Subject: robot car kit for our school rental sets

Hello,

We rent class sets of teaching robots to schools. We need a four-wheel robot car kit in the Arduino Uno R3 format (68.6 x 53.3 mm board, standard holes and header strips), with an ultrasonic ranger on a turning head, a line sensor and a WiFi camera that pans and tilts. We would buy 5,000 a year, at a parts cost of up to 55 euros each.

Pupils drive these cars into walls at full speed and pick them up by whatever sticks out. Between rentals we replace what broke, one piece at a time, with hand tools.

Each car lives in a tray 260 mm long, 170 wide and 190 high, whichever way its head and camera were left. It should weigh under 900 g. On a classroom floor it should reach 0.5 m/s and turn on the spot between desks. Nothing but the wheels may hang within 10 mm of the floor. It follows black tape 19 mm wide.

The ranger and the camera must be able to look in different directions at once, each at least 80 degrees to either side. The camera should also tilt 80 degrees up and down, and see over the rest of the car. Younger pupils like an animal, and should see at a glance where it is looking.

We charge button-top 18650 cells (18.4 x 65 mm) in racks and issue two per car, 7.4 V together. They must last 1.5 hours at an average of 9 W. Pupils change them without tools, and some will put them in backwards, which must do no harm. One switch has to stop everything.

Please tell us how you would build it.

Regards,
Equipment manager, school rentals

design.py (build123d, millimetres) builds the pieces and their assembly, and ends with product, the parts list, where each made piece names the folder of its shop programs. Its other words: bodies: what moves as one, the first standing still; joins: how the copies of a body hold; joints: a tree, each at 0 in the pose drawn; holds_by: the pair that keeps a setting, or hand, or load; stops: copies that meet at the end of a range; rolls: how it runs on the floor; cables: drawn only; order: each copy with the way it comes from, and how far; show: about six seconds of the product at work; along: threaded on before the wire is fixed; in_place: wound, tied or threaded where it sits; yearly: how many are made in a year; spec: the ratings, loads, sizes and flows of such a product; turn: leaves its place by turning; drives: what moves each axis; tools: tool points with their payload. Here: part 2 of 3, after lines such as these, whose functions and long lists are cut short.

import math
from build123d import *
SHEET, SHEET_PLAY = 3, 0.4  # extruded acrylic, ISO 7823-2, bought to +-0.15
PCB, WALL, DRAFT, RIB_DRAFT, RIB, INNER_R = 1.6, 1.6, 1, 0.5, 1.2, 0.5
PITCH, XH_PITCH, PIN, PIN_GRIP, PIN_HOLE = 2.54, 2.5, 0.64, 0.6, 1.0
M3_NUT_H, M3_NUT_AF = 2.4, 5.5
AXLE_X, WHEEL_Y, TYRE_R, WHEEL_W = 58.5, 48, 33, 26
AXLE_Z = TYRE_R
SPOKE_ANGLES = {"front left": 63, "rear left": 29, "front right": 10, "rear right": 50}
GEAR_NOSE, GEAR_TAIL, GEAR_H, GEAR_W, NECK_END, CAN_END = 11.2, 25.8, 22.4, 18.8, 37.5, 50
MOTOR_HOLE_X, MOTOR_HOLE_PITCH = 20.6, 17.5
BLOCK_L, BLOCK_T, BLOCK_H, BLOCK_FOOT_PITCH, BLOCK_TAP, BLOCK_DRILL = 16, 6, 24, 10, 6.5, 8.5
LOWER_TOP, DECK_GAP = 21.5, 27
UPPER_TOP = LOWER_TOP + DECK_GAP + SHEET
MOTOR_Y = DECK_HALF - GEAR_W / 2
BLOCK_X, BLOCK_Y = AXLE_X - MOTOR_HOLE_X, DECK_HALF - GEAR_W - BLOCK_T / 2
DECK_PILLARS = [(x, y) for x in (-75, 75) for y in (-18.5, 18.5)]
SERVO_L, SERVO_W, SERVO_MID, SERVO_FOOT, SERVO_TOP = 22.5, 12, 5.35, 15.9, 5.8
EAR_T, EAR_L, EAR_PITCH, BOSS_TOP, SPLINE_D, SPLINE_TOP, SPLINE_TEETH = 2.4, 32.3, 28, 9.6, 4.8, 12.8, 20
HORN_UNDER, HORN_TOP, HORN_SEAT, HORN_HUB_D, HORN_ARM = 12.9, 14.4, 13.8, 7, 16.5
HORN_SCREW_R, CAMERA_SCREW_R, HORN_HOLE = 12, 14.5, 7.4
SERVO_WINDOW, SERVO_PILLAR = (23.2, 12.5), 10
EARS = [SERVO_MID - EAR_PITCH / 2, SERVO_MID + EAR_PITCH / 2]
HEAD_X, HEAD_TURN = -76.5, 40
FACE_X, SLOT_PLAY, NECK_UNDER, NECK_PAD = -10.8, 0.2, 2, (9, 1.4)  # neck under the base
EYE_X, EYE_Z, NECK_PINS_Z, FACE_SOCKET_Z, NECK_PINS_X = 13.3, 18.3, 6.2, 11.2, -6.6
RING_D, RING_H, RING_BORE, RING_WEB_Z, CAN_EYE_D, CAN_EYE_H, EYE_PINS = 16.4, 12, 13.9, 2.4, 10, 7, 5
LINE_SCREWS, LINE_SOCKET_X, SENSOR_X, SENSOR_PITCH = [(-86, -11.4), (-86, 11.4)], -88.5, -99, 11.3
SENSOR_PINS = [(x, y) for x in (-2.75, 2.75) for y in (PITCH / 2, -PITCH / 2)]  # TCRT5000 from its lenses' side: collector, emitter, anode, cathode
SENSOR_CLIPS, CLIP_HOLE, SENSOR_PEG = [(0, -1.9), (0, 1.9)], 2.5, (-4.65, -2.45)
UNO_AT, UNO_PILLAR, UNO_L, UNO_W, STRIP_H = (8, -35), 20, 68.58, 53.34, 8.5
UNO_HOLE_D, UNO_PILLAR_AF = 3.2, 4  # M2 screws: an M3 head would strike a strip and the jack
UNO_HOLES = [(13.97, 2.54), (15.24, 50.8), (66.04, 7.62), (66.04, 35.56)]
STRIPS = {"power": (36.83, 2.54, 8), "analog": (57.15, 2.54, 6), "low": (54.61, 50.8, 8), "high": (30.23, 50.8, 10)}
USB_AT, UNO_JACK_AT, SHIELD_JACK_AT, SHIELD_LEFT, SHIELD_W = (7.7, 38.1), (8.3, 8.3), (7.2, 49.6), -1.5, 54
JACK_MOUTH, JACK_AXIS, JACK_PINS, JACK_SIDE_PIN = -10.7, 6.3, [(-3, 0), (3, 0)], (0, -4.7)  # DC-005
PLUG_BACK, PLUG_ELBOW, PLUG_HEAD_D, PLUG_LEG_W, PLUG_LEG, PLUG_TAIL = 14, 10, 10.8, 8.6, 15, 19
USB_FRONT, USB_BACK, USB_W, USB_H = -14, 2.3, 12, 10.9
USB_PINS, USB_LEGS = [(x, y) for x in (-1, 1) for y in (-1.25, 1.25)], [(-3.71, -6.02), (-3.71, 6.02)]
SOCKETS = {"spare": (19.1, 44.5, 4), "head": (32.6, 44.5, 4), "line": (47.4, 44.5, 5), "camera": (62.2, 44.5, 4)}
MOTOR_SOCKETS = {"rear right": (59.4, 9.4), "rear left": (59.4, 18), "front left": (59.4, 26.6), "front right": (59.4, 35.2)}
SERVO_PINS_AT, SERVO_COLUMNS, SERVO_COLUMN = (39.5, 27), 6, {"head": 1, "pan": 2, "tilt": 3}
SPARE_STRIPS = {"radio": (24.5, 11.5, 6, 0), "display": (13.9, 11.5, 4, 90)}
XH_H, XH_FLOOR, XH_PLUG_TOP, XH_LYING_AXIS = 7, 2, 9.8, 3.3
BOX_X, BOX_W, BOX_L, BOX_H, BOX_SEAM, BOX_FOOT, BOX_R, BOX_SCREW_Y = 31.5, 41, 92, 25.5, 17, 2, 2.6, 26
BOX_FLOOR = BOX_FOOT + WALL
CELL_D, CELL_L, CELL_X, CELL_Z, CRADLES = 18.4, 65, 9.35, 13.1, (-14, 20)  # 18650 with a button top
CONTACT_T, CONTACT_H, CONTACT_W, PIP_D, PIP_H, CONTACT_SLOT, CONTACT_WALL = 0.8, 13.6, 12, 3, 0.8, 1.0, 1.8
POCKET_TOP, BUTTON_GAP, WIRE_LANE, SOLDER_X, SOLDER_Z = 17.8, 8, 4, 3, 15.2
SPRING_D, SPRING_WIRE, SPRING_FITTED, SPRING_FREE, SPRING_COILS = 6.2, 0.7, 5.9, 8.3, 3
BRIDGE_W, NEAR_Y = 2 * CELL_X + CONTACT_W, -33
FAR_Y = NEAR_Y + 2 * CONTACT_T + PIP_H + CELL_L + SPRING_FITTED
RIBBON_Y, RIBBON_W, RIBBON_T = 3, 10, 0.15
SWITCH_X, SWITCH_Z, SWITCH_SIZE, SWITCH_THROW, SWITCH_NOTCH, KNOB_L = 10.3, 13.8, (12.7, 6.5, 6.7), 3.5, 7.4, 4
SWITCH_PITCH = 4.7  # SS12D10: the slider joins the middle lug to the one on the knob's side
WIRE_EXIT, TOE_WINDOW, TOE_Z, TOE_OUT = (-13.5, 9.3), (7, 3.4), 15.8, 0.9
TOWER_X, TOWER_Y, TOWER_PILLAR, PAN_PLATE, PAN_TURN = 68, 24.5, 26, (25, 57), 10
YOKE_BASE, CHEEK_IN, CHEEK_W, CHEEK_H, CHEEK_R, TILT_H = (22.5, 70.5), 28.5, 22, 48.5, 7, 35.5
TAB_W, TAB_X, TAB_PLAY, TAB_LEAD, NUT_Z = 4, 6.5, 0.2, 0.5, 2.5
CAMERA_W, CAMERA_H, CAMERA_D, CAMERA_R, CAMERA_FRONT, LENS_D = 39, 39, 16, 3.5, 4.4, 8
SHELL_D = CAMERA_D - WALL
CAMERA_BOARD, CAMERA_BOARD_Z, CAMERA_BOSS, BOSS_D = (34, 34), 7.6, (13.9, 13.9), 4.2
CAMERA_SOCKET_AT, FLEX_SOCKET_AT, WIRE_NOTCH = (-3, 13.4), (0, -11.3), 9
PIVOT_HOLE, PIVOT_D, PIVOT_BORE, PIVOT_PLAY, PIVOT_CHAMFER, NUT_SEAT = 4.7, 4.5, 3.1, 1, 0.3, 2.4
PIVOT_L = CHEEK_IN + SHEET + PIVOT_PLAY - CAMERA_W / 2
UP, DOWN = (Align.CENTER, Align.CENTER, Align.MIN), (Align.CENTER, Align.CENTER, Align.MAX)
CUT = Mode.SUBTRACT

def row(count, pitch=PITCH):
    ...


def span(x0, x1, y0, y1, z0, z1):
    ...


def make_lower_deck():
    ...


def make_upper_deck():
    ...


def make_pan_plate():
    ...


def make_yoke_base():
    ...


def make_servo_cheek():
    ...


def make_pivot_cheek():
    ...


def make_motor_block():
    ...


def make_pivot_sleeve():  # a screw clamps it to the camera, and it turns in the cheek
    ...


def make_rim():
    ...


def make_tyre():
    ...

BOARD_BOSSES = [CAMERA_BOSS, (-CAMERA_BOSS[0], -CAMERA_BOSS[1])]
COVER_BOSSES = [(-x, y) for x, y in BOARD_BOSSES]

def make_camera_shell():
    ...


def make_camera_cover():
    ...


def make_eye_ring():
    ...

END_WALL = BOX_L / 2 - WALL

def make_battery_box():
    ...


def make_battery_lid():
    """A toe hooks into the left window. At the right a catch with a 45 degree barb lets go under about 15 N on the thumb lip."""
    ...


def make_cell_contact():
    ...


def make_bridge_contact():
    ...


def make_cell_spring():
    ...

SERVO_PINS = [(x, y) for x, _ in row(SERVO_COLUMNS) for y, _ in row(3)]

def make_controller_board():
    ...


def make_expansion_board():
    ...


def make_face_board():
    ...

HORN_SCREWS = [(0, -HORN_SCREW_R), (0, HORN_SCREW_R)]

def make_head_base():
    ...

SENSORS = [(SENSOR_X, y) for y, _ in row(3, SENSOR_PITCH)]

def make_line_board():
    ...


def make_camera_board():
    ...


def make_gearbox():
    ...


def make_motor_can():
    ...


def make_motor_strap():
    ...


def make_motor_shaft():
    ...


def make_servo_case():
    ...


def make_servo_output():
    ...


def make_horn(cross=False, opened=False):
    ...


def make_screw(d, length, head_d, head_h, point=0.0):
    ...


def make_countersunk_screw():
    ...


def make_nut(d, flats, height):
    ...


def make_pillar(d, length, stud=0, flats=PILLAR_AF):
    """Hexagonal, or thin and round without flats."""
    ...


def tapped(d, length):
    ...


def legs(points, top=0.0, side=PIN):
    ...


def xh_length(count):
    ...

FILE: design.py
def make_xh_socket(count):
    length = xh_length(count)
    with BuildPart() as socket:
        add(span(-length / 2, length / 2, -3.4, 2.35, 0, XH_H))
        add(span(0.8 - length / 2, length / 2 - 0.8, -2.6, 1.55, XH_FLOOR, XH_H), mode=CUT)
        for x in (2.45 - length / 2, length / 2 - 2.45):  # keyways
            add(span(x - 0.6, x + 0.6, 1, 3, XH_FLOOR + 1, XH_H), mode=CUT)
        add(legs(row(count, XH_PITCH), XH_H - 1))
    return socket.part


def make_xh_lying_socket(count):
    """Its mouth looks to -y."""
    length = xh_length(count)
    with BuildPart() as socket:
        add(make_xh_socket(count).rotate(Axis.X, 90).translate((0, -2.2, XH_LYING_AXIS + 0.1)))
        add(span(-length / 2, length / 2, -2.2, 3, 0, 2 * XH_H), mode=CUT)
        with Locations(*row(count, XH_PITCH)), Locations((0, PIN / 2, XH_LYING_AXIS + 0.1)):
            Box(PIN, 2.2 + PIN, PIN, align=(Align.CENTER, Align.MAX, Align.CENTER))
        add(legs(row(count, XH_PITCH), XH_LYING_AXIS))
    return socket.part


def make_xh_plug(count):
    length = xh_length(count)
    with BuildPart() as plug:
        add(span(0.82 - length / 2, length / 2 - 0.82, -2.58, 1.53, XH_FLOOR, XH_PLUG_TOP))
        add(span(-length / 2, length / 2, -2.58, 1.53, XH_PLUG_TOP - 0.8, XH_PLUG_TOP))
        for x in (2.45 - length / 2, length / 2 - 2.45):  # keys
            add(span(x - 0.5, x + 0.5, 1, 2.3, XH_FLOOR + 1.5, XH_PLUG_TOP - 0.8))
        add(legs(row(count, XH_PITCH), XH_H - 0.5, PIN_GRIP), mode=CUT)
    return plug.part


def make_socket_strip(count):
    with BuildPart() as strip:
        Box(count * PITCH, 2.5, STRIP_H, align=UP)
        with Locations((0, 0, STRIP_H)), Locations(*row(count)):
            Box(PIN_GRIP, PIN_GRIP, 6.5, align=DOWN, mode=CUT)
            Box(1.3, 1.3, 0.6, align=DOWN, mode=CUT)
        add(legs(row(count)))
    return strip.part


def make_pin_strip(points, above, below):
    with BuildPart() as strip:
        with BuildSketch() as carrier:
            with Locations(*points):
                Rectangle(PITCH, PITCH)
        extrude(amount=PITCH)
        with Locations((0, 0, -below)), Locations(*points):
            Box(PIN, PIN, below + PITCH + above, align=UP)
    return strip.part


def make_neck_strip():
    """Its pins rise from the head's base and turn to -y into the face."""
    reach = NECK_PINS_X - FACE_X + 0.6
    with BuildPart() as strip:
        Box(4 * PITCH, PITCH, PITCH, align=UP)
        add(legs(row(4), NECK_PINS_Z + PIN / 2))
        with Locations((0, 0, NECK_PINS_Z)), Locations(*row(4)):
            Box(PIN, reach, PIN, align=(Align.CENTER, Align.MAX, Align.CENTER))
    return strip.part


def make_servo_plug():
    with BuildPart() as plug:
        Box(2.5, 7.6, 14, align=UP)
        with GridLocations(0, PITCH, 1, 3):
            Box(PIN_GRIP, PIN_GRIP, 6.5, align=UP, mode=CUT)
    return plug.part


def make_usb_socket():
    with BuildPart() as socket:
        add(span(USB_FRONT, USB_BACK, -USB_W / 2, USB_W / 2, 0, USB_H))
        with BuildSketch(Plane.YZ.offset(USB_FRONT)):  # USB type B
            Polygon((-4.2, 1.6), (4.2, 1.6), (4.2, 7.8), (2.7, 9.4), (-2.7, 9.4), (-4.2, 7.8), align=None)
            with Locations((0, 5.4)):
                Rectangle(5.6, 3.2, mode=CUT)
        extrude(amount=9, mode=CUT)
        add(legs(USB_PINS))
        with Locations(*((x, y * 0.97) for x, y in USB_LEGS)):
            Box(1.6, 0.3, PCB + 1.2, align=DOWN)
    return socket.part


def make_jack():
    with BuildPart() as jack:
        add(span(JACK_MOUTH, JACK_MOUTH + 3.5, -4.5, 4.5, 0, 10.8))
        add(span(JACK_MOUTH, 3.7, -4.4, 4.4, 0, JACK_AXIS))
        with BuildSketch(Plane.YZ.offset(JACK_MOUTH)), Locations((0, JACK_AXIS)):
            Circle(4.2)
        extrude(amount=13.5)
        with BuildSketch(Plane.YZ.offset(JACK_MOUTH)), Locations((0, JACK_AXIS)):  # 5.5 x 2.1 barrel
            Circle(2.75)
            Circle(1.05, mode=CUT)
        extrude(amount=9.5, mode=CUT)
        with Locations(*JACK_PINS):
            Box(0.4, 2.2, PCB + 1.2, align=DOWN)
        with Locations((*JACK_SIDE_PIN, 3)):  # lug of the sleeve's break contact
            Box(2.2, 0.6, PCB + 4.2, align=DOWN)
    return jack.part


def make_barrel_plug():
    """The barrel points to +x from the jack's mouth; the lead leaves to -z."""
    thick = 2 * (PLUG_BACK - PLUG_ELBOW)
    with BuildPart() as plug:
        with BuildSketch(Plane.YZ.offset(-PLUG_BACK)) as back:
            Circle(PLUG_HEAD_D / 2)
            Rectangle(PLUG_LEG_W, PLUG_LEG, align=(Align.CENTER, Align.MAX))
            fillet(back.vertices().group_by(Axis.Y)[0], 1.2)
        extrude(amount=thick)
        chamfer(plug.faces().sort_by(Axis.X)[0].edges(), 0.4)
        with Locations(Plane.YZ.offset(thick - PLUG_BACK)):  # neck
            Cone(PLUG_HEAD_D / 2, 4.5, PLUG_BACK - thick, align=UP)
        with BuildSketch(Plane.YZ):
            Circle(2.75)
            Circle(1.05, mode=CUT)
        extrude(amount=9.4)
        add(span(-PLUG_BACK, 0.2 - PLUG_BACK, -0.15, 0.15, -PLUG_LEG, PLUG_HEAD_D), mode=CUT)  # seam of its mould
        with Locations((-PLUG_ELBOW, 0, -PLUG_TAIL)):  # ribbed bend relief
            Cylinder(2.3, PLUG_TAIL - PLUG_LEG, align=UP)
            with Locations((0, 0, 0.6), (0, 0, 2.3)):
                Cylinder(3.1, 1.1, align=UP)
    return plug.part


def make_camera_socket():
    with BuildPart() as socket:
        add(span(-4.1, 4.1, -1.6, 2.5, 0, 4.25))
        add(span(-3.2, 3.2, -0.6, 2.5, 0.6, 3.6), mode=CUT)
    return socket.part


def make_camera_plug():
    with BuildPart() as plug:
        add(span(-3.22, 3.22, -0.6, 5, 0.6, 3.6))
    return plug.part


def make_flex_socket():
    with BuildPart() as socket:
        add(span(-8, 8, -4.4, 1.2, 0, 2))
    return socket.part


# ================================================================ bought: sensors and battery parts
def make_transducer():
    with BuildPart() as can:
        Cylinder(CAN_EYE_D / 2, CAN_EYE_H, align=UP)
        chamfer(can.faces().sort_by(Axis.Z)[-1].edges(), 0.3)
        with BuildSketch(Plane.XY.offset(CAN_EYE_H)), GridLocations(1.2, 1.2, 5, 5):  # mesh
            Rectangle(0.8, 0.8)
        extrude(amount=-0.4, mode=CUT)
        add(legs(row(2, EYE_PINS)))
    return can.part


def make_reflex_sensor():
    with BuildPart() as sensor:
        with BuildSketch() as plan:
            Rectangle(10.2, 5.8)
            chamfer(plan.vertices().group_by(Axis.X)[-1], 1.6)  # the emitting diode's end
        extrude(amount=5.6)
        Box(1.2, 5.8, 7, align=UP)
        with Locations((0, 0, 5.4)), GridLocations(4.6, 0, 2, 1):
            Sphere(1.5)
        add(legs(SENSOR_PINS))
        with Locations(*SENSOR_CLIPS):
            Box(1.5, 1.6, PCB + 1.2, align=DOWN)
        with Locations(SENSOR_PEG):
            Cylinder(0.4, 1, align=DOWN)
    return sensor.part


def make_camera_sensor():
    with BuildPart() as sensor:
        with Locations((0, 0, CAMERA_BOARD_Z)):
            Box(8.5, 8.5, 4, align=DOWN)
            Cylinder(LENS_D / 2, CAMERA_BOARD_Z + 0.2, align=DOWN)
        with Locations((0, 0, -0.2)):
            Cone(2.6, 1.2, 0.8, align=UP, mode=CUT)
    return sensor.part


def make_cell():
    with BuildPart() as cell:
        Cylinder(CELL_D / 2, CELL_L - 1.2, align=UP)
        chamfer(cell.edges().filter_by(GeomType.CIRCLE), 0.4)
        Cylinder(3.3, CELL_L, align=UP)
    return cell.part


def make_switch_body():
    with BuildPart() as switch:
        length, depth, height = SWITCH_SIZE
        add(span(-length / 2, length / 2, 0, depth, -height / 2, height / 2))
        add(span(-SWITCH_THROW / 2 - 2.8, SWITCH_THROW / 2 + 2.8, 0.5, 2.7, -2.4, 2.4), mode=CUT)
        add(span(-SWITCH_THROW / 2 - 1.6, SWITCH_THROW / 2 + 1.6, 0, 0.5, -1.6, 1.6), mode=CUT)
        for x, _ in row(3, SWITCH_PITCH):
            add(span(x - 0.3, x + 0.3, depth, depth + 2, -0.7, 0.7))
    return switch.part


def make_switch_knob():
    with BuildPart() as knob:
        add(span(-2.8, 2.8, 0.55, 2.65, -2.35, 2.35))
        add(span(-1.5, 1.5, -KNOB_L, 0.55, -1.5, 1.5))
    return knob.part


def make_lead_tie():  # drawn tight round the four supply wires, it takes a pull against the end wall
    with BuildPart() as tie:
        with BuildSketch():
            RectangleRounded(6.6, 5.3, 1.8)
            with Locations((0, 3.5)):
                Rectangle(4, 3.5)
            RectangleRounded(4.6, 3.3, 0.8, mode=CUT)
        extrude(amount=2.5)
    return tie.part


def make_pull_ribbon():  # glued to the floor, it passes under both cells and lifts them out
    radius, low = CELL_D / 2 + 0.02, BOX_FLOOR + RIBBON_T
    with BuildPart() as ribbon:
        with BuildSketch(Plane.XZ):
            with Locations((CELL_X, CELL_Z)):
                Circle(radius + RIBBON_T)
                Circle(radius, mode=CUT)
                Rectangle(CELL_D, 2 * CELL_D, align=(Align.MAX, Align.CENTER), mode=CUT)
            with Locations((CELL_X, CELL_Z + radius)):  # free end
                Rectangle(2 * CELL_X + 4, RIBBON_T, align=(Align.MAX, Align.MIN))
            under = [(-17, low), (-3, low), (-0.8, low + 1.3), (0.8, low + 1.3), (3, low), (CELL_X, CELL_Z - radius)]
            Polygon(*[(x, z - RIBBON_T) for x, z in under], *under[::-1], align=None)
        extrude(amount=RIBBON_W / 2, both=True)
    return ribbon.part


def make_protection_strip():
    with BuildPart() as strip:
        Box(22, 7, 1, align=UP)
        with GridLocations(6, 0, 3, 1):
            Box(4, 4, 2, align=UP)
    return strip.part


# ================================================================ places
def frame(origin, x, z):
    return Plane(origin, x_dir=x, z_dir=z).location


FLIP = Rot(180, 0, 0)
LOWER_UNDER, UPPER_UNDER, PAN_TOP = LOWER_TOP - SHEET, UPPER_TOP - SHEET, UPPER_TOP + TOWER_PILLAR + SHEET
CORNERS = {"front left": (-1, -1), "front right": (-1, 1), "rear left": (1, -1), "rear right": (1, 1)}
MOTORS = {name: frame((i * AXLE_X, j * MOTOR_Y, AXLE_Z), (-i, 0, 0), (0, j, 0)) for name, (i, j) in CORNERS.items()}
AXLES = {name: frame((i * AXLE_X, 0, AXLE_Z), (-j, 0, 0), (0, j, 0)) * Rot(0, 0, SPOKE_ANGLES[name]) for name, (i, j) in CORNERS.items()}
HEAD_SERVO = Pos(HEAD_X, 0, UPPER_TOP + SERVO_PILLAR)
HEAD = HEAD_SERVO * Rot(0, 0, HEAD_TURN)
HEAD_BASE = HEAD * Pos(0, 0, HORN_UNDER - PCB)
FACE = HEAD * frame((FACE_X, 0, HORN_UNDER), (0, 1, 0), (1, 0, 0))  # its parts' side looks back
EYES = [FACE * Pos(x, EYE_Z) * FLIP for x in (-EYE_X, EYE_X)]
FACE_SOCKET = FACE * Pos(0, FACE_SOCKET_Z, PCB) * Rot(0, 0, 180)
PAN_AT = Pos(TOWER_X, -SERVO_MID, PAN_TOP + SERVO_PILLAR)
PAN_SERVO, YOKE = PAN_AT * Rot(0, 0, 90), PAN_AT * Rot(0, 0, PAN_TURN)
YOKE_TOP = YOKE * Pos(0, 0, HORN_UNDER)
CHEEKS = [YOKE_TOP * frame((0, y, 0), (1, 0, 0), (0, -1, 0)) for y in (CHEEK_IN + SHEET, -CHEEK_IN)]
TILT_SERVO = YOKE_TOP * frame((0, CHEEK_IN + SHEET + EAR_T, TILT_H), (0, 0, -1), (0, -1, 0))
TILT_HORN = TILT_SERVO * Rot(0, 0, 90)
PIVOT = YOKE_TOP * frame((0, -CAMERA_W / 2 - PIVOT_L, TILT_H), (0, 0, 1), (0, 1, 0))
CAMERA = YOKE_TOP * frame((-CAMERA_FRONT, 0, TILT_H), (0, 1, 0), (1, 0, 0))
CAMERA_SOCKET = CAMERA * Pos(*CAMERA_SOCKET_AT, CAMERA_BOARD_Z + PCB)
UNO = Pos(*UNO_AT, UPPER_TOP + UNO_PILLAR) * Rot(0, 0, 90)
UNO_TOP = UNO * Pos(0, 0, PCB)
SHIELD = UNO_TOP * Pos(0, 0, STRIP_H + PITCH)
SHIELD_TOP = SHIELD * Pos(0, 0, PCB)
SOCKET = {name: SHIELD_TOP * Pos(x, y) for name, (x, y, _) in SOCKETS.items()}
MOTOR_SOCKET = {name: SHIELD_TOP * Pos(*MOTOR_SOCKETS[name]) * Rot(0, 0, 90) for name in CORNERS}
SERVO_PLUG = {name: SHIELD_TOP * Pos(*SERVO_PINS_AT) * Pos(*row(SERVO_COLUMNS)[k], PITCH) for name, k in SERVO_COLUMN.items()}
UNO_PLUG = UNO_TOP * Pos(*UNO_JACK_AT) * Pos(JACK_MOUTH, 0, JACK_AXIS)
SHIELD_PLUG = SHIELD_TOP * Pos(*SHIELD_JACK_AT) * Pos(JACK_MOUTH, 0, JACK_AXIS) * Rot(-90, 0, 0)
LINE_SOCKET = Pos(LINE_SOCKET_X, 0, LOWER_TOP + PCB) * Rot(0, 0, 90)
LYING = Pos(0, -2.2, XH_LYING_AXIS + 0.1) * Rot(90, 0, 0)
LINE_PLUG = LINE_SOCKET * LYING
BOX = Pos(BOX_X, 0, UPPER_TOP)
SWITCH = BOX * Pos(SWITCH_X, 0.15 - END_WALL, SWITCH_Z)
NEAR = [BOX * frame((x, NEAR_Y, BOX_FLOOR), (-1, 0, 0), (0, 1, 0)) for x in (-CELL_X, CELL_X)]
FAR = BOX * frame((0, FAR_Y, BOX_FLOOR), (1, 0, 0), (0, -1, 0))
SPRINGS = [FAR * Pos(-CELL_X, CELL_Z - BOX_FLOOR, CONTACT_T), NEAR[1] * Pos(0, CELL_Z - BOX_FLOOR, CONTACT_T)]
HORNS = [HEAD, YOKE, TILT_HORN]
UPRIGHT_EARS = [servo * Pos(x, 0) for servo in (HEAD_SERVO, PAN_SERVO) for x in EARS]
BLOCKS = [Pos(i * BLOCK_X, j * BLOCK_Y, LOWER_TOP) for i, j in CORNERS.values()]

if __name__ == "__main__":
    rim, tyre, block, ring = make_rim(), make_tyre(), make_motor_block(), make_eye_ring()
    gearbox, can, strap, shaft = make_gearbox(), make_motor_can(), make_motor_strap(), make_motor_shaft()
    servo, output = make_servo_case(), make_servo_output()
    m3x8, m3x25, m2x5, m2x6, m2x8 = make_screw(3, 8, 5.6, 2.4), make_screw(3, 25, 5.6, 2.4), make_screw(2, 5, 4, 1.6), make_screw(2, 6, 4, 1.6), make_screw(2, 8, 4, 1.6)
    tapper, sunk, m3_nut, m2_nut = make_screw(1.7, 6, 3.2, 1.4, 1.36), make_countersunk_screw(), make_nut(3, M3_NUT_AF, M3_NUT_H), make_nut(2, 4, 1.6)
    blunt = {length: make_screw(1.7, length, 3.2, 1.4) for length in (4, 5)}
    deck_pillar, tower_pillar, servo_pillar, uno_pillar = make_pillar(3, DECK_GAP), make_pillar(3, TOWER_PILLAR, 6), make_pillar(2, SERVO_PILLAR, flats=0), make_pillar(2, UNO_PILLAR, flats=UNO_PILLAR_AF)
    xh, xh_plug, motor_socket = {n: make_xh_socket(n) for n in (4, 5)}, {n: make_xh_plug(n) for n in (2, 4, 5)}, make_xh_lying_socket(2)
    strip = {n: make_socket_strip(n) for n in (4, 6, 8, 10)}
    pins = {n: make_pin_strip(row(n), 6, PCB + 4) for n in (6, 8, 10)}
    jack, barrel, servo_plug, transducer, reflex = make_jack(), make_barrel_plug(), make_servo_plug(), make_transducer(), make_reflex_sensor()
    cell, cell_contact, spring = make_cell(), make_cell_contact(), make_cell_spring()
    stacked = lambda count: [Pos(x, y) for x, y, n in STRIPS.values() if n == count]
    spare = {name: SHIELD_TOP * Pos(x, y) * Rot(0, 0, turn) for name, (x, y, _, turn) in SPARE_STRIPS.items()}
    assembly = Compound(children=[
        Pos(0, 0, LOWER_UNDER) * make_lower_deck(),  # Lower deck-1
        Pos(0, 0, UPPER_UNDER) * make_upper_deck(),  # Upper deck-1
        *[Pos(*at, LOWER_TOP) * deck_pillar for at in DECK_PILLARS],  # Deck pillar
        *[Pos(*at, LOWER_UNDER) * FLIP * m3x8 for at in DECK_PILLARS],  # Lower deck screw
        *[Pos(*at, UPPER_TOP) * m3x8 for at in DECK_PILLARS],  # Upper deck screw
        *[place * gearbox for place in MOTORS.values()],  # Gearbox
        *[place * can for place in MOTORS.values()],  # Motor can
        *[place * strap for place in MOTORS.values()],  # Motor strap
        *[place * Pos(0, 0, MOTOR_Y) * shaft for place in AXLES.values()],  # Motor shaft
        *[place * block for place in BLOCKS],  # Motor block
        *[place * Pos(MOTOR_HOLE_X, y, GEAR_W / 2) * m3x25 for place in MOTORS.values() for y, _ in row(2, MOTOR_HOLE_PITCH)],  # Motor screw
        *[place * Pos(x, 0, -SHEET) * FLIP * m3x8 for place in BLOCKS for x, _ in row(2, BLOCK_FOOT_PITCH)],  # Block screw
        *[place * Pos(0, 0, WHEEL_Y) * rim for place in AXLES.values()],  # Rim
        *[place * Pos(0, 0, WHEEL_Y + WHEEL_W / 2) * tyre for place in AXLES.values()],  # Tyre
        Pos(0, 0, LOWER_TOP) * make_line_board(),  # Line board-1
        *[Pos(*at, LOWER_TOP) * FLIP * reflex for at in SENSORS],  # Line sensor
        LINE_SOCKET * make_xh_lying_socket(5),  # Line socket-1
        *[Pos(*at, LOWER_TOP + PCB) * m3x8 for at in LINE_SCREWS],  # Line board screw
        *[Pos(*at, LOWER_UNDER) * FLIP * m3_nut for at in LINE_SCREWS],  # Line board nut
        *[place * servo for place in (HEAD_SERVO, PAN_SERVO, TILT_SERVO)],  # Servo case
        *[place * output for place in HORNS],  # Servo output
        HEAD * make_horn(),  # Servo horn-1
        TILT_HORN * make_horn(opened=True),  # Tilt horn-1
        YOKE * make_horn(cross=True),  # Cross horn-1
        *[place * Pos(0, 0, HORN_SEAT) * m2x5 for place in HORNS],  # Spline screw
        *[place * Pos(0, 0, -SERVO_PILLAR) * servo_pillar for place in UPRIGHT_EARS],  # Servo pillar
        *[place * Pos(0, 0, -SERVO_PILLAR - SHEET) * FLIP * m2x6 for place in UPRIGHT_EARS],  # Servo pillar screw
        *[place * Pos(0, 0, EAR_T) * m2x6 for place in UPRIGHT_EARS],  # Servo screw
        HEAD_BASE * make_head_base(),  # Head base-1
        FACE * make_face_board(),  # Face board-1
        HEAD_BASE * Pos(NECK_PINS_X, 0, PCB) * Rot(0, 0, -90) * make_neck_strip(),  # Neck pin strip-1
        *[place * transducer for place in EYES],  # Ultrasonic transducer
        *[place * ring for place in EYES],  # Eye ring
        *[HEAD_BASE * Pos(*at) * FLIP * blunt[4] for at in HORN_SCREWS],  # Head horn screw
        *[UNO * Pos(*at, -UNO_PILLAR) * uno_pillar for at in UNO_HOLES],  # Board pillar
        *[UNO * Pos(*at, -UNO_PILLAR - SHEET) * FLIP * m2x6 for at in UNO_HOLES],  # Board pillar screw
        *[UNO_TOP * Pos(*at) * m2x6 for at in UNO_HOLES],  # Controller screw
        UNO * make_controller_board(),  # Controller board-1
        UNO_TOP * Pos(*USB_AT) * make_usb_socket(),  # USB socket-1
        *[place * jack for place in (UNO_TOP * Pos(*UNO_JACK_AT), SHIELD_TOP * Pos(*SHIELD_JACK_AT))],  # Barrel jack
        *[place * barrel for place in (UNO_PLUG, SHIELD_PLUG)],  # Barrel plug
        *[UNO_TOP * at * strip[10] for at in stacked(10)],  # Socket strip 10
        *[UNO_TOP * at * strip[8] for at in stacked(8)],  # Socket strip 8
        *[place * strip[6] for place in (UNO_TOP * stacked(6)[0], spare["radio"])],  # Socket strip 6
        spare["display"] * strip[4],  # Socket strip 4-1
        SHIELD * make_expansion_board(),  # Expansion board-1
        *[SHIELD * at * FLIP * pins[10] for at in stacked(10)],  # Pin strip 10
        *[SHIELD * at * FLIP * pins[8] for at in stacked(8)],  # Pin strip 8
        *[SHIELD * at * FLIP * pins[6] for at in stacked(6)],  # Pin strip 6
        SHIELD_TOP * Pos(*SERVO_PINS_AT) * make_pin_strip(SERVO_PINS, 6, PCB + 1.2),  # Servo pin block-1
        *[place * servo_plug for place in SERVO_PLUG.values()],  # Servo plug
        *[place * motor_socket for place in MOTOR_SOCKET.values()],  # Motor socket
        *[place * LYING * xh_plug[2] for place in MOTOR_SOCKET.values()],  # Motor plug
        *[place * xh[4] for place in (SOCKET["head"], SOCKET["camera"], FACE_SOCKET, SOCKET["spare"])],  # Four-way socket
        *[place * xh_plug[4] for place in (SOCKET["head"], SOCKET["camera"], FACE_SOCKET)],  # Four-way plug
        SOCKET["line"] * xh[5],  # Five-way socket-1
        *[place * xh_plug[5] for place in (SOCKET["line"], LINE_PLUG)],  # Five-way plug
        BOX * make_battery_box(),  # Battery box-1
        BOX * make_battery_lid(),  # Battery lid-1
        *[BOX * Pos(0, y, BOX_FLOOR) * sunk for y in (-BOX_SCREW_Y, BOX_SCREW_Y)],  # Box screw
        *[BOX * Pos(0, y, -SHEET) * FLIP * m3_nut for y in (-BOX_SCREW_Y, BOX_SCREW_Y)],  # Box nut
        *[place * cell_contact for place in NEAR],  # Cell contact
        FAR * make_bridge_contact(),  # Bridge contact-1
        *[place * spring for place in SPRINGS],  # Cell spring
        *[place * Pos(0, 0, SPRING_FITTED) * cell for place in SPRINGS],  # Cell
        BOX * Pos(0, RIBBON_Y) * make_pull_ribbon(),  # Pull ribbon-1
        SWITCH * make_switch_body(),  # Power switch-1
        SWITCH * Pos(-SWITCH_THROW / 2, 0) * make_switch_knob(),  # Power switch knob-1
        BOX * Pos(-6, -39, BOX_FLOOR) * make_protection_strip(),  # Protection strip-1
        BOX * frame((WIRE_EXIT[0], 2.75 - END_WALL, WIRE_EXIT[1]), (1, 0, 0), (0, -1, 0)) * make_lead_tie(),  # Lead tie-1
        *[Pos(TOWER_X, y, UPPER_TOP) * tower_pillar for y in (-TOWER_Y, TOWER_Y)],  # Tower pillar
        *[Pos(TOWER_X, y, UPPER_UNDER) * FLIP * m3_nut for y in (-TOWER_Y, TOWER_Y)],  # Tower nut
        Pos(TOWER_X, 0, PAN_TOP - SHEET) * make_pan_plate(),  # Pan plate-1
        *[Pos(TOWER_X, y, PAN_TOP) * m3x8 for y in (-TOWER_Y, TOWER_Y)],  # Pan plate screw
        YOKE_TOP * Pos(0, 0, -SHEET) * make_yoke_base(),  # Yoke base-1
        *[YOKE_TOP * Pos(*at, -SHEET) * FLIP * blunt[5] for at in HORN_SCREWS],  # Yoke horn screw
        CHEEKS[0] * make_servo_cheek(),  # Servo cheek-1
        CHEEKS[1] * make_pivot_cheek(),  # Pivot cheek-1
        *[place * Pos(0, -SHEET, SHEET / 2) * Rot(90, 0, 0) * m3x8 for place in CHEEKS],  # Cheek screw
        *[place * Pos(0, NUT_Z, SHEET / 2) * Rot(-90, 0, 0) * Rot(0, 0, 90) * m3_nut for place in CHEEKS],  # Cheek nut
        *[TILT_SERVO * Pos(x, 0, EAR_T + SHEET) * m2x8 for x in EARS],  # Tilt servo screw
        *[TILT_SERVO * Pos(x, 0) * FLIP * Rot(0, 0, 90) * m2_nut for x in EARS],  # Tilt servo nut
        PIVOT * make_pivot_sleeve(),  # Pivot sleeve-1
        PIVOT * FLIP * make_screw(3, 20, 5.6, 2.4),  # Pivot screw-1
        PIVOT * Pos(0, 0, PIVOT_L + NUT_SEAT) * m3_nut,  # Pivot nut-1
        CAMERA * make_camera_shell(),  # Camera shell-1
        CAMERA * Pos(0, 0, SHELL_D) * make_camera_cover(),  # Camera cover-1
        CAMERA * Pos(0, 0, CAMERA_BOARD_Z) * make_camera_board(),  # Camera board-1
        CAMERA * make_camera_sensor(),  # Camera sensor-1
        CAMERA * Pos(*FLEX_SOCKET_AT, CAMERA_BOARD_Z) * FLIP * make_flex_socket(),  # Flex socket-1
        CAMERA_SOCKET * make_camera_socket(),  # Camera socket-1
        CAMERA_SOCKET * make_camera_plug(),  # Camera plug-1
        TILT_HORN * Pos(0, CAMERA_SCREW_R, HORN_UNDER) * FLIP * blunt[5],  # Camera horn screw-1
        *[CAMERA * Pos(*at, CAMERA_BOARD_Z + PCB) * tapper for at in BOARD_BOSSES],  # Camera board screw
        *[CAMERA * Pos(*at, CAMERA_D) * tapper for at in COVER_BOSSES],  # Camera cover screw
    ])


# ================================================================ leads
BLACK, RED, BROWN, ORANGE, YELLOW, GREEN = (f"{c} plastic" for c in ("#161616", "#d0201c", "#5a2f1a", "#f07a1a", "#f0c818", "#18a884"))
SERVO_COLOURS = (BROWN, RED, ORANGE)


def spot(place, x=0, y=0, z=0):
    return (place * Pos(x, y, z)).position


def way(place, x, y, z):
    return spot(place, x, y, z) - spot(place)


def lead(colours, d, *stations):
    """Wires side by side. A station: body, frame, point, step from wire to wire, and perhaps the direction."""
    return [{"d": d, "finish": colour, "through": [
        [body, spot(place, *point) + way(place, *step) * (k - (len(colours) - 1) / 2), *(way(place, *v) for v in heading)] for body, place, point, step, *heading in stations
    ]} for k, colour in enumerate(colours)]


CAR, NONE, RISE, FALL = Location(), (0, 0, 0), (0, 0, 1), (0, 0, -1)
XH_OUT, XH_STEP = (0, -0.5, XH_PLUG_TOP), (XH_PITCH, 0, 0)
SERVO_EXIT, PLUG_END = (SERVO_MID - SERVO_L / 2, 0, 1 - SERVO_FOOT), (-PLUG_ELBOW, 0, -PLUG_TAIL)
WRAP = [("yoke", YOKE_TOP, (9, -13, 10)), ("yoke", YOKE_TOP, (-2, -13, 9.5)), ("yoke", YOKE_TOP, (-15, -10, 8)), ("chassis", CAR, (34, -2.5, 107.5)),
        ("chassis", CAR, (16, 10, 109.5)), ("chassis", CAR, (-4, 20.5, 110.5)), ("chassis", CAR, (-25, 28, 107.5))]
TAIL_WRAP = [("chassis", CAR, (91, -5.5, 68)), ("chassis", CAR, (96, -2.5, 77)), ("chassis", CAR, (97.5, -3, 90)), ("yoke", YOKE_TOP, (26, -8, 2))]
POWER_WRAP = [("chassis", CAR, at) for at in ((-17.5, -49, 89.5), (-13.5, -49.5, 79), (-10.5, -50, 66), (-6.5, -49.5, 52), (-3, -47, 41))]


def wrapped(stations, dy, dz, step):
    return [(body, place, (x, y + dy, z + dz), step) for body, place, (x, y, z) in stations]


def motor_lead(name):
    (i, j), plug = CORNERS[name], MOTOR_SOCKET[name] * LYING
    lane, x = i * (1.2 if j < 0 else 3.6), spot(plug).X
    across = [("chassis", CAR, at, (0, 0, 1.3)) for at in ((2 + lane, -18, 33), (2 + lane, 16, 33), (lane, 34, 33))] if j < 0 else []
    return lead((BLACK, RED), 1.2, ("chassis", CAR, (i * (AXLE_X - CAN_END - 1.5), j * MOTOR_Y, AXLE_Z), (0, 0, 13), (-i, 0, 0)),
                ("chassis", CAR, (lane + (j < 0), j * MOTOR_Y + 5, AXLE_Z + 2 * (j > 0)), (0, 0, 10)), *across, ("chassis", CAR, (lane, 43.5, 44), (0, 1.3, 0)),
                ("chassis", CAR, ((lane + x) / 2, 44, 66), (1.3, 0, 0)), ("chassis", CAR, (x, 43, 83), (2, 0, 0)), ("chassis", plug, XH_OUT, (-XH_PITCH, 0, 0), FALL))


def power_lead(x, *stations):
    """Red from the switch and black from the protection strip leave the box side by side."""
    starts = {RED: [("chassis", SWITCH, (0, 7.6, 0.7), NONE, (-0.3, 0, 1)), ("chassis", BOX, (5, -36.2, 18.5), NONE, (-1, 0, 0)), ("chassis", BOX, (x + 4, -36.5, 11.5), NONE)],
              BLACK: [("chassis", BOX, (x, -36.2, BOX_FLOOR + 1), NONE, RISE)]}
    way_out = [("chassis", BOX, (x, y, WIRE_EXIT[1]), (0, 0, -1.7), (0, -1, 0)) for y in (-41, -46.5)]
    return [{**wire, "through": lead([colour], 1.6, *starts[colour])[0]["through"] + wire["through"]} for colour, wire in zip(starts, lead(starts, 1.6, *way_out, *stations))]


def servo_plug_end(name):
    return "chassis", SERVO_PLUG[name], (0, 0, 14), (0, -PITCH, 0), FALL


# Rails. 7.4 V, 5 A running: two button-top cells (charged outside) > 8 A protection strip > slide switch (drawn on; it is the stop, and cuts every drive) > two barrel plugs.
#   Expansion board: slow 5 A fuse > two DRV8833 (1.5 A a bridge) > a 0.5 A resettable fuse and a two-wire lead for each motor: 0.5 A rated, 0.75 with the tyre slipping.
#     The bridges are pulsed at the servos' 50 Hz, to a mean of 6 V; their sense resistors hold each motor to 1.1 A when it starts, reverses or stalls, and its fuse opens if it stays jammed.
#     Four motors starting take 5 A with all else running; all seven drives stalled take 6.9 A for the seconds until the motors' fuses open.
#   5 V, 3 A from its TPS5430 > three servo leads (0.7 A each at stall; pulses from the PCA9685; each servo reads its own potentiometer), the camera lead (0.3 A; serial link
#     on D2 and D3), the head lead (0.35 A at most; ranger on D11, eye lamps on D10) and the line lead (0.06 A; three reflex sensors on A0 to A2). Leads join pin 1 to pin 1.
#   5 V, 0.1 A from the controller's own regulator > ATmega328P and USB bridge.
#   3.3, 2.8 and 1.2 V on the camera board > radio module, and the sensor through its flex. No brakes, wheel encoders or fans.
# The tower's bundle is tied to nothing and slides between the cheeks. Its bow over the battery box and its loop at the tail are the slack for the pan: the pan servo's
# lead is 220 long and the tilt servo's 235, and round the cheeks at the ends of the travel they need 185 and 200. The points go with the yoke or the chassis
cables = [
    *(wire for name in CORNERS for wire in motor_lead(name)),
    *lead([BLACK] * 5, 1.2, ("chassis", LINE_PLUG, XH_OUT, XH_STEP, RISE), ("chassis", CAR, (-62, 0, 28), (0, 1.6, 0)), ("chassis", CAR, (-49, 0, 38), (0, 1.3, 0)),
          ("chassis", CAR, (-48, 1, 50), (0, 1.3, 0)), ("chassis", CAR, (-48.5, 9, 70), (0, 1.3, 0)), ("chassis", CAR, (-47.5, 19, 93), (0, 1.8, 0)),
          ("chassis", CAR, (-41, 15.5, 101), (0, 2.2, 0), (1, -0.5, 0)), ("chassis", SOCKET["line"], XH_OUT, XH_STEP, FALL)),
    *lead([BLACK] * 4, 1.2, ("head", FACE_SOCKET, XH_OUT, XH_STEP, RISE), ("head", HEAD, (11, -3, 21), (0, -1.6, 0)), ("chassis", CAR, (-53.5, -3, 69), (0.8, -1, 0)),
          ("chassis", CAR, (-53.5, -13, 56), (1.2, 0, 0)), ("chassis", CAR, (-51, -25, 60), (1.2, 0, 0)), ("chassis", CAR, (-50, -18, 73), (1.2, 0, 0)),
          ("chassis", CAR, (-47, -16, 92), (0, 1.2, 0)), ("chassis", CAR, (-40.5, -9, 103), (0, 1.6, 0), (1, 1, 0)), ("chassis", SOCKET["head"], XH_OUT, XH_STEP, FALL)),
    *lead(SERVO_COLOURS, 1.1, ("chassis", HEAD_SERVO, SERVO_EXIT, (0, 1.1, 0), (-1, 0, -0.5)), ("chassis", CAR, (-86.5, 0, 40), (0, 1.1, 0), FALL), ("chassis", CAR, (-78, 0, 35), (0, 1.1, 0)),
          ("chassis", CAR, (-56, -5, 42), (0, 1.1, 0)), ("chassis", CAR, (-45, -4, 44), (0, 1.1, 0)), ("chassis", CAR, (-43, -2, 52), (1.1, 0, 0)), ("chassis", CAR, (-34, 12, 60), (1.1, 0, 0)),
          ("chassis", CAR, (-17, 36, 66), (1.1, 0, 0)), ("chassis", CAR, (-6, 40.5, 85), (1.1, 0, 0)), ("chassis", CAR, (-5, 33, 96), (1.1, 0, 0)),
          ("chassis", CAR, (-9, 15, 98), (1.1, 0, 0)), ("chassis", CAR, (-15.5, 4.5, 107), (1.1, 0, 0), (-0.6, -1, 0)), servo_plug_end("head")),
    *lead(SERVO_COLOURS, 1.1, ("chassis", PAN_SERVO, SERVO_EXIT, (0, 1.1, 0), (-1, 0, -0.5)), ("chassis", CAR, (73, -17.5, 72), (0, 1.1, 0)), ("chassis", CAR, (82, -12.5, 67.5), (0, 1.1, 0)),
          *wrapped(TAIL_WRAP, 0, 0, (0, 1.1, 0)), *wrapped(WRAP[:-1], 0, -1.3, (0, 1.1, 0)),
          ("chassis", CAR, (-14, 18, 113), (0.8, -0.8, 0)), ("chassis", CAR, (-18.5, 7, 112), (1.1, 0, 0)), servo_plug_end("pan")),
    *lead(SERVO_COLOURS, 1.1, ("yoke", TILT_SERVO, SERVO_EXIT, (0, 1.1, 0), (-1, 0, 0)), ("yoke", YOKE_TOP, (1, 47, 51), (1.1, 0, 0)), ("yoke", YOKE_TOP, (9, 34, 53.5), (1.1, 0, 0)),
          ("yoke", YOKE_TOP, (15, 24, 46), (1.1, 0, 0)), ("yoke", YOKE_TOP, (17, 22, 20), (1.1, 0, 0)), ("yoke", YOKE_TOP, (21, 8, 10), (0, 0, 1.1)), ("yoke", YOKE_TOP, (19, -6, 9), (0, 0, 1.1)),
          *wrapped(WRAP[:-1], 0, 0, (0, 1.1, 0)), ("chassis", CAR, (-13, 19, 114.5), (0.8, -0.8, 0)), ("chassis", CAR, (-18, 9.5, 113.5), (1.1, 0, 0)), servo_plug_end("tilt")),
    *lead((RED, GREEN, YELLOW, BLACK), 1, ("camera", CAMERA_SOCKET, (0, 5, 2.1), (-1.25, 0, 0), (0, 1, 0)), ("camera", CAMERA, (-3, 24.5, 16), (-2.6, 0, 0)), ("camera", CAMERA, (-3, 19, 24), (-1.5, 0, 0)),
          ("yoke", YOKE_TOP, (29, 13, 46), (0, 0, -1)), ("yoke", YOKE_TOP, (35, 24, 30), (-1, 0, 0)), ("yoke", YOKE_TOP, (31, 13, 16), (0, 0, 1)),  # slack for the whole tilt
          ("yoke", YOKE_TOP, (22, -8, 13), (0, 1, 0)), *wrapped(WRAP, 0, 1.2, (0, 1, 0)),
          ("chassis", CAR, (-33.5, 28, 104), (0, 1.5, 0)), ("chassis", SOCKET["camera"], XH_OUT, XH_STEP, FALL)),

    *lead([BLACK], 5.6, *wrapped(WRAP, 0, 0, NONE)),
    *lead([BLACK], 4, *wrapped(TAIL_WRAP, 0, 0, NONE)),
    *power_lead(-14.7, ("chassis", CAR, (13, -53, 54), (0, 1.7, 0)), ("chassis", CAR, (4, -49, 52), (0, 1.7, 0)), ("chassis", UNO_PLUG, PLUG_END, (1.7, 0, 0), RISE)),
    *power_lead(-12.3, ("chassis", CAR, (20, -53.5, 54), (1.7, 0, 0)), ("chassis", CAR, (17, -43, 46), (1.7, 0, 0)), ("chassis", CAR, (7, -33, 45), (0, 1.7, 0)),
                ("chassis", CAR, (2, -34, 35), (1.7, 0, 0)), ("chassis", CAR, (0.5, -42, 33.5), (1.7, 0, 0)),
                *wrapped(POWER_WRAP[::-1], 0, 0, (0, 1.7, 0)), ("chassis", SHIELD_PLUG, PLUG_END, (-1.7, 0, 0), RISE)),
    *lead([BLACK], 4.6, *wrapped(POWER_WRAP, 0, 0, NONE)),
    *lead([RED], 1.6, ("chassis", BOX, (-CELL_X - SOLDER_X, NEAR_Y, SOLDER_Z), NONE, (0, -1, 0)), ("chassis", BOX, (-14, -38, 13), NONE), ("chassis", BOX, (-15, -39, BOX_FLOOR + 1), NONE, FALL)),
    *lead([BLACK], 1.6, ("chassis", BOX, (CELL_X + SOLDER_X, NEAR_Y, SOLDER_Z), NONE, (0, -1, 0)), ("chassis", BOX, (12.3, -36.4, 18), NONE), ("chassis", BOX, (8, -41, 21), NONE),
          ("chassis", BOX, (0, -40.5, 16), NONE), ("chassis", BOX, (-3, -39, BOX_FLOOR + 1), NONE, FALL)),
    *lead([YELLOW], 1, ("chassis", FAR, (0, 3, CONTACT_T), NONE, RISE), *(("chassis", BOX, (0, y, BOX_FLOOR + 0.6), NONE, (0, -1, 0)) for y in (32, -22)),  # the mid tap runs under the cells
          ("chassis", BOX, (0, -29, 8.6), NONE), ("chassis", BOX, (0, -34, 11.3), NONE, (0, -1, 0)), ("chassis", BOX, (-5, -39, 11), NONE), ("chassis", BOX, (-9, -39, BOX_FLOOR + 1), NONE, FALL)),
    *lead([RED], 1.6, ("chassis", BOX, (-3, -36.4, BOX_FLOOR + 1), NONE, RISE), ("chassis", BOX, (0, -36.2, 9.8), NONE),
          ("chassis", SWITCH, (-SWITCH_PITCH, 7.6, -0.7), NONE, (1, 0, 0.5))),  # to the lug on the nose's side: the switch is on toward the nose
    *lead([ORANGE], 0.3, ("camera", CAMERA, (0, -4.25, CAMERA_BOARD_Z - 1), NONE), ("camera", CAMERA, (0, FLEX_SOCKET_AT[1] + 4.4, CAMERA_BOARD_Z - 1), NONE)),
]


# ================================================================ product
def each(name, *numbers):
    return [f"{name}-{k}" for k in numbers]


def all_of(name, count):
    return each(name, *range(1, count + 1))


def made(folder, material, finish, **more):
    return {"folder": folder, "material": material, "finish": finish, **more}


def bought(name, finish, material, grams, **more):
    return {"bought": name, "finish": finish, "material": material, "grams": grams, **more}


def thread(d, z0, z1, male=False):
    return {"male": male, "d": d, "pitch": {2: 0.4, 3: 0.5}[d], "from": [0, 0, z0], "to": [0, 0, z1]}


def pillar(d, length, grams, stud=0):
    deep = tapped(d, length)
    ends = [thread(d, length, length - deep)] + ([thread(d, 0, -stud, True)] if stud else [thread(d, 0, deep)] * (deep < length))
    return bought(f"brass standoff M{d} x {length}" + f" + {stud}" * bool(stud), "brass", "brass C360", grams, threads=ends)


def blunt_screw(length):
    return bought(f"flat-ended thread-forming screw 1.7 x {length}", "nickel", "cold-heading steel C10C", 0.12,
                  threads=[{"male": True, "d": 1.7, "pitch": -0.6, "from": [0, 0, 0], "to": [0, 0, -length]}])


def put(copies, side=None, travel=30, place=CAR):
    return {"put": [copies] if isinstance(copies, str) else copies, **({"from": way(place, *side), "travel": travel} if side else {})}


def motor_steps(k, name):
    place, (i, j) = MOTORS[name], CORNERS[name]
    return [{"group": f"{name} drive", "steps": [put([f"{part}-{k}" for part in ("Gearbox", "Motor can", "Motor strap", "Motor shaft")]), put(f"Motor block-{k}", FALL, 20, place),
                                                 put(each("Motor screw", 2 * k - 1, 2 * k), RISE, 35, place)]},
            put(f"@{name} drive", RISE, 40), put(each("Block screw", 2 * k - 1, 2 * k), FALL, 15)]


def wheel_steps(k, name):
    return [{"group": f"{name} wheel", "steps": [put(f"Rim-{k}"), put(f"Tyre-{k}", RISE, 35, AXLES[name])]}, put(f"@{name} wheel", RISE, 30, AXLES[name])]


def servo_unit(k):
    return [f"Servo case-{k}", f"Servo output-{k}"]


def upright_servo_steps(k):
    """The pillars go on the servo first; its lead, folded down, passes the notch in the plate."""
    pair = (2 * k - 1, 2 * k)
    return [{"group": f"servo {k} on pillars", "steps": [put(servo_unit(k)), put(each("Servo pillar", *pair), FALL, 15), put(each("Servo screw", *pair), RISE, 15)]},
            put(f"@servo {k} on pillars", RISE), put(each("Servo pillar screw", *pair), FALL, 12)]


GEAR_MOTOR = "TT gear motor 1:48 gearbox, 6 V 200 rpm, 1.1 A stall, with suppression capacitor"
SERVO = "SG90 micro servo 5 V, 0.18 N m, with potentiometer"
SLIDE_SWITCH = "slide switch SS12D10, 5 A"
ACRYLIC, WHITE, MASK, DARK = "#101012 plastic", "#f2f0ee plastic", "#141416 plastic", "#1d1d20 plastic"
SCREWS = {"ISO7045 M3x8": ("Lower deck screw", "Upper deck screw", "Block screw", "Pan plate screw", "Cheek screw"), "ISO7045 M3x20": ("Pivot screw",),
          "ISO7045 M3x25": ("Motor screw",), "ISO7045 M2x5": ("Spline screw",), "ISO7045 M2x8": ("Tilt servo screw",), "ISO10642 M3x10": ("Box screw",),
          "ISO7045 M2x6": ("Servo pillar screw", "Servo screw", "Board pillar screw", "Controller screw"),
          "TAPPING 1.7x6": ("Camera board screw", "Camera cover screw"),
          "ISO4032 M3": ("Box nut", "Tower nut", "Cheek nut", "Pivot nut"), "ISO4032 M2": ("Tilt servo nut",)}
ON_CONTROLLER = ["USB socket-1", "Barrel jack-1", "Socket strip 10-1", *all_of("Socket strip 8", 2), "Socket strip 6-1"]
UNDER_EXPANSION = ["Pin strip 10-1", *all_of("Pin strip 8", 2), "Pin strip 6-1"]
ON_EXPANSION = ["Barrel jack-2", "Socket strip 6-2", "Socket strip 4-1", "Servo pin block-1", *all_of("Motor socket", 4), *each("Four-way socket", 1, 2, 4), "Five-way socket-1"]
SOLDERED = {"Controller board-1": ON_CONTROLLER, "Expansion board-1": UNDER_EXPANSION + ON_EXPANSION, "Line board-1": [*all_of("Line sensor", 3), "Line socket-1"],
            "Face board-1": [*all_of("Ultrasonic transducer", 2), "Four-way socket-3", "Neck pin strip-1"], "Head base-1": ["Neck pin strip-1", "Face board-1"],
            "Camera board-1": ["Camera socket-1", "Flex socket-1"], "Bridge contact-1": ["Cell spring-1"], "Cell contact-2": ["Cell spring-2"]}
PRESSED = [*zip(all_of("Rim", 4), all_of("Motor shaft", 4)), *zip(all_of("Tyre", 4), all_of("Rim", 4)),
           *zip(UNDER_EXPANSION, ON_CONTROLLER[2:]), *zip(all_of("Barrel plug", 2), all_of("Barrel jack", 2)), *zip(all_of("Motor plug", 4), all_of("Motor socket", 4)),
           *zip(all_of("Four-way plug", 3), all_of("Four-way socket", 3)), *zip(all_of("Five-way plug", 2), ["Five-way socket-1", "Line socket-1"]),
           *((plug, "Servo pin block-1") for plug in all_of("Servo plug", 3)), ("Camera plug-1", "Camera socket-1")]
WHEELS = [f"{name} wheel" for name in CORNERS]

product = {
    "name": "Roboduino four-wheel Arduino robot car kit with pan-tilt camera",
    "yearly": 5000,
    "pieces": {
        **{name: made(name.lower().replace(" ", "_"), "acrylic", ACRYLIC) for name in ("Lower deck", "Upper deck", "Pan plate", "Yoke base", "Servo cheek", "Pivot cheek")},
        **{name: made(name.lower().replace(" ", "_"), "FR4", MASK) for name in ("Expansion board", "Face board", "Head base", "Line board", "Camera board")},
        "Controller board": made("controller_board", "FR4", "#14305a plastic"),
        "Motor block": made("motor_block", "aluminium 6061-T6", "aluminium"),
        "Pivot sleeve": made("pivot_sleeve", "brass C360", "brass"),
        "Rim": made("rim", "ABS", "#2a28c4 plastic"),
        "Tyre": made("tyre", "rubber NR", "#262628 rubber"),
        "Camera shell": made("camera_shell", "ABS", WHITE),
        "Camera cover": made("camera_cover", "ABS", WHITE),
        "Eye ring": made("eye_ring", "PC", "#dcdee2 plastic", inside="#58bdf5 plastic"),
        "Battery box": made("battery_box", "ABS", DARK),
        "Battery lid": made("battery_lid", "ABS", DARK),
        "Cell contact": made("cell_contact", "brass C260", "nickel"),
        "Bridge contact": made("bridge_contact", "brass C260", "nickel"),
        "Cell spring": made("cell_spring", "spring steel", "nickel"),
        "Gearbox": bought(GEAR_MOTOR, "#e8c410 plastic", "ABS", 11),
        "Motor can": bought(GEAR_MOTOR, "zinc steel", "steel DC01", 17),
        "Motor strap": bought(GEAR_MOTOR, "#d8d6d0 plastic", "PVC", 0.5),
        "Motor shaft": bought(GEAR_MOTOR, WHITE, "acetal (POM)", 1.5),
        "Servo case": bought(SERVO, "#1c3cc0 plastic", "PC", 8.5),
        "Servo output": bought(SERVO, WHITE, "acetal (POM)", 0.5, threads=[thread(2, SPLINE_TOP, SPLINE_TOP - 4.5)]),
        "Servo horn": bought("double-arm horn, 20-tooth 4.8 spline", WHITE, "PA6", 0.3),
        "Tilt horn": bought("double-arm horn, 20-tooth 4.8 spline, one hole drilled out to 1.8", WHITE, "PA6", 0.3),
        "Cross horn": bought("cross horn, 20-tooth 4.8 spline", WHITE, "PA6", 0.4),
        "Deck pillar": pillar(3, DECK_GAP, 3.6),
        "Tower pillar": pillar(3, TOWER_PILLAR, 4.1, 6),
        "Servo pillar": pillar(2, SERVO_PILLAR, 0.6),
        "Board pillar": {**pillar(2, UNO_PILLAR, 2.1), "bought": f"brass standoff M2 x {UNO_PILLAR}, {UNO_PILLAR_AF} across flats"},
        **{name: {"bought": size} for size, names in SCREWS.items() for name in names},
        "Head horn screw": blunt_screw(4),
        "Yoke horn screw": blunt_screw(5),
        "Camera horn screw": blunt_screw(5),
        "Line board screw": {"bought": "ISO7045 M3x8", "finish": "blackened steel"},
        "Line board nut": {"bought": "ISO4032 M3", "finish": "blackened steel"},
        "Line sensor": bought("TCRT5000 infrared reflex sensor", DARK, "PC", 0.4),
        "Ultrasonic transducer": bought("ultrasonic transducer 40 kHz, 10 mm", "#6f9fe8 paint", "aluminium 5052-H32", 0.9),
        "Camera sensor": bought("OV2640 camera sensor with lens and flex", MASK, "PC", 1),
        "USB socket": bought("USB type B socket", "nickel", "brass C260", 3.3),
        "Barrel jack": bought("DC-005 barrel jack 5.5 x 2.1, 5 A", DARK, "PBT-GF30", 1.5),
        "Barrel plug": bought("elbow barrel plug 5.5 x 2.1, 5 A", "#2c2c2e plastic", "PVC", 4),
        **{f"Socket strip {n}": bought(f"socket strip 1 x {n}, 2.54 pitch", DARK, "PBT-GF30", 0.08 * n) for n in (4, 6, 8, 10)},
        **{f"Pin strip {n}": bought(f"pin strip 1 x {n}, 2.54 pitch", "brass", "brass C260", 0.07 * n) for n in (6, 8, 10)},
        "Servo pin block": bought("pin header 3 x 6, 2.54 pitch", "brass", "brass C260", 1.1),
        "Neck pin strip": bought("angled pin strip 1 x 4, 2.54 pitch", DARK, "brass C260", 0.3),
        "Servo plug": bought("three-way servo plug", DARK, "PA6", 0.4),
        "Motor socket": bought("JST XH side-entry socket S2B", WHITE, "PA6", 0.3),
        "Line socket": bought("JST XH side-entry socket S5B", WHITE, "PA6", 0.7),
        "Four-way socket": bought("JST XH socket B4B", WHITE, "PA6", 0.5),
        "Five-way socket": bought("JST XH socket B5B", WHITE, "PA6", 0.6),
        "Motor plug": bought("JST XHP-2 plug", WHITE, "PA6", 0.2),
        "Four-way plug": bought("JST XHP-4 plug", WHITE, "PA6", 0.4),
        "Five-way plug": bought("JST XHP-5 plug", WHITE, "PA6", 0.5),
        "Camera socket": bought("JST GH socket SM04B", WHITE, "PA6", 0.2),
        "Camera plug": bought("JST GHR-04V plug", WHITE, "PA6", 0.1),
        "Flex socket": bought("24-way flex socket, 0.5 pitch", WHITE, "PA6", 0.3),
        "Cell": bought("18650 lithium-ion cell 3.7 V 2.6 Ah, button top, 10 A", "#3a78c8 plastic", "steel DC01", 46),
        "Protection strip": bought("2S cell protection module 8 A with thermistor", "green plastic", "FR4", 1),
        "Pull ribbon": bought("satin ribbon 10 wide", "#b02020 fabric", "fabric", 0.1, flexible=True),
        "Lead tie": bought("cable tie 2.5 x 100", DARK, "PA6", 0.1),
        "Power switch": bought(SLIDE_SWITCH, DARK, "PA6", 1.2),
        "Power switch knob": bought(SLIDE_SWITCH, DARK, "PA6", 0.2),
    },
    "bodies": {
        "chassis": ["Lower deck-1"],
        **{wheel: [f"{part}-{k}" for part in ("Motor shaft", "Rim", "Tyre")] for k, wheel in enumerate(WHEELS, 1)},
        "head": ["Servo output-1", "Servo horn-1", "Spline screw-1", "Head base-1", "Face board-1", "Neck pin strip-1", "Four-way socket-3", "Four-way plug-3",
                 *all_of("Ultrasonic transducer", 2), *all_of("Eye ring", 2), *all_of("Head horn screw", 2)],
        "yoke": ["Servo output-2", "Cross horn-1", "Spline screw-2", "Yoke base-1", "Servo cheek-1", "Pivot cheek-1", "Servo case-3",
                 *(copy for name in ("Yoke horn screw", "Cheek screw", "Cheek nut", "Tilt servo screw", "Tilt servo nut") for copy in all_of(name, 2))],
        "camera": ["Servo output-3", "Tilt horn-1", "Spline screw-3", "Camera shell-1", "Camera cover-1", "Camera board-1", "Camera sensor-1", "Flex socket-1", "Camera socket-1",
                   "Camera plug-1", "Camera horn screw-1", "Pivot sleeve-1", "Pivot screw-1", "Pivot nut-1", *(copy for name in ("Camera board screw", "Camera cover screw") for copy in all_of(name, 2))],
        "switch knob": ["Power switch knob-1"],
    },
    "joins": [*([part, base, "solder"] for base, parts in SOLDERED.items() for part in parts), *([a, b, "press"] for a, b in PRESSED),
              ["Camera sensor-1", "Camera board-1", "glue"], ["Protection strip-1", "Battery box-1", "glue"], ["Power switch-1", "Battery box-1", "glue"],
              *([f"Eye ring-{k}", f"Ultrasonic transducer-{k}", "glue"] for k in (1, 2)), ["Pull ribbon-1", "Battery box-1", "glue"], ["Battery lid-1", "Battery box-1", "snap"]],
    "joints": [
        *({"name": f"{name} wheel", "type": "hinge", "on": "chassis", "moves": f"{name} wheel", "at": spot(MOTORS[name]), "axis": [0, -1, 0]} for name in CORNERS),
        {"name": "head pan", "type": "hinge", "on": "chassis", "moves": "head", "at": spot(HEAD, z=BOSS_TOP), "axis": RISE, "range": [-90 - HEAD_TURN, 90 - HEAD_TURN]},
        {"name": "camera pan", "type": "hinge", "on": "chassis", "moves": "yoke", "at": spot(YOKE, z=BOSS_TOP), "axis": RISE, "range": [-90 - PAN_TURN, 90 - PAN_TURN]},
        {"name": "camera tilt", "type": "hinge", "on": "yoke", "moves": "camera", "at": spot(YOKE_TOP, z=TILT_H), "axis": way(YOKE, 0, 1, 0), "range": [-90, 90]},
        {"name": "power switch", "type": "slide", "on": "chassis", "moves": "switch knob", "at": spot(SWITCH), "axis": [1, 0, 0], "range": [0, SWITCH_THROW],  # pushed off from the front, away from the tyre's nip
         "holds_by": ["Power switch knob-1", "Power switch-1"]},
    ],
    "stops": [{"joint": "power switch", "at": at, "between": ["Power switch knob-1", "Power switch-1"]} for at in (0, SWITCH_THROW)],
    "drives": [
        *({"joint": wheel, "by": [f"Gearbox-{k}", f"Motor shaft-{k}"], "rated": 0.03, "peak": 0.08, "speed": 1200} for k, wheel in enumerate(WHEELS, 1)),
        *({"joint": joint, "by": servo_unit(k), "rated": 0.06, "peak": 0.18, "speed": 500} for k, joint in enumerate(("head pan", "camera pan", "camera tilt"), 1)),
    ],
    "tools": [{"on": "Camera sensor-1", "at": spot(CAMERA), "payload_kg": 0}],
    "rolls": {"along": [-1, 0, 0], "wheels": [[wheel, f"Tyre-{k}"] for k, wheel in enumerate(WHEELS, 1)]},
    "cables": cables,
    "order": [
        put("Lower deck-1"),
        *(step for k, name in enumerate(CORNERS, 1) for step in motor_steps(k, name)),
        {"group": "line sensor", "steps": [put("Line board-1"), put(all_of("Line sensor", 3), FALL, 10), put("Line socket-1", RISE, 10), put("Five-way plug-2", RISE, 12, LINE_PLUG)]},
        put("@line sensor", RISE), put(all_of("Line board nut", 2), FALL, 10), put(all_of("Line board screw", 2), RISE, 15),
        put(all_of("Deck pillar", 4), RISE), put(all_of("Lower deck screw", 4), FALL, 15),
        {"group": "top deck", "steps": [
            put("Upper deck-1"), *upright_servo_steps(1),
            put(all_of("Board pillar", 4), RISE), put(all_of("Board pillar screw", 4), FALL, 12), put(all_of("Tower pillar", 2), RISE), put(all_of("Tower nut", 2), FALL, 12),
            {"group": "battery holder", "steps": [
                put("Battery box-1"), put("Protection strip-1", RISE), put(["Power switch-1", "Power switch knob-1"], RISE), put("Cell contact-1", RISE),
                {"group": "minus contact", "steps": [put("Cell contact-2"), put("Cell spring-2", RISE, 8, NEAR[1])]}, put("@minus contact", RISE),
                {"group": "bridge", "steps": [put("Bridge contact-1"), put("Cell spring-1", RISE, 8, FAR)]}, put("@bridge", RISE), {"put": ["Lead tie-1"], "in_place": "tied"},
                put("Pull ribbon-1", RISE)]},
            put("@battery holder", RISE), put(all_of("Box nut", 2), FALL, 10), put(all_of("Box screw", 2), RISE)]},
        put("@top deck", RISE, 40), put(all_of("Upper deck screw", 4), RISE, 40),
        {"group": "controller", "steps": [put("Controller board-1"), put(ON_CONTROLLER, RISE, 15)]},
        put("@controller", RISE), put(all_of("Controller screw", 4), RISE, 20),
        {"group": "expansion", "steps": [put("Expansion board-1"), put(UNDER_EXPANSION, FALL, 12), put(ON_EXPANSION, RISE, 15)]},
        put("@expansion", RISE),
        {"group": "cat head", "steps": [
            put("Head base-1"), put("Servo horn-1", RISE, 10), put(all_of("Head horn screw", 2), FALL, 10),
            {"group": "face", "steps": [put("Face board-1"), put(["Four-way socket-3", "Neck pin strip-1"], RISE, 10, FACE),
                                        put(all_of("Ultrasonic transducer", 2), FALL, 12, FACE), put(all_of("Eye ring", 2), FALL, 15, FACE)]},
            put("@face", RISE, 15)]},
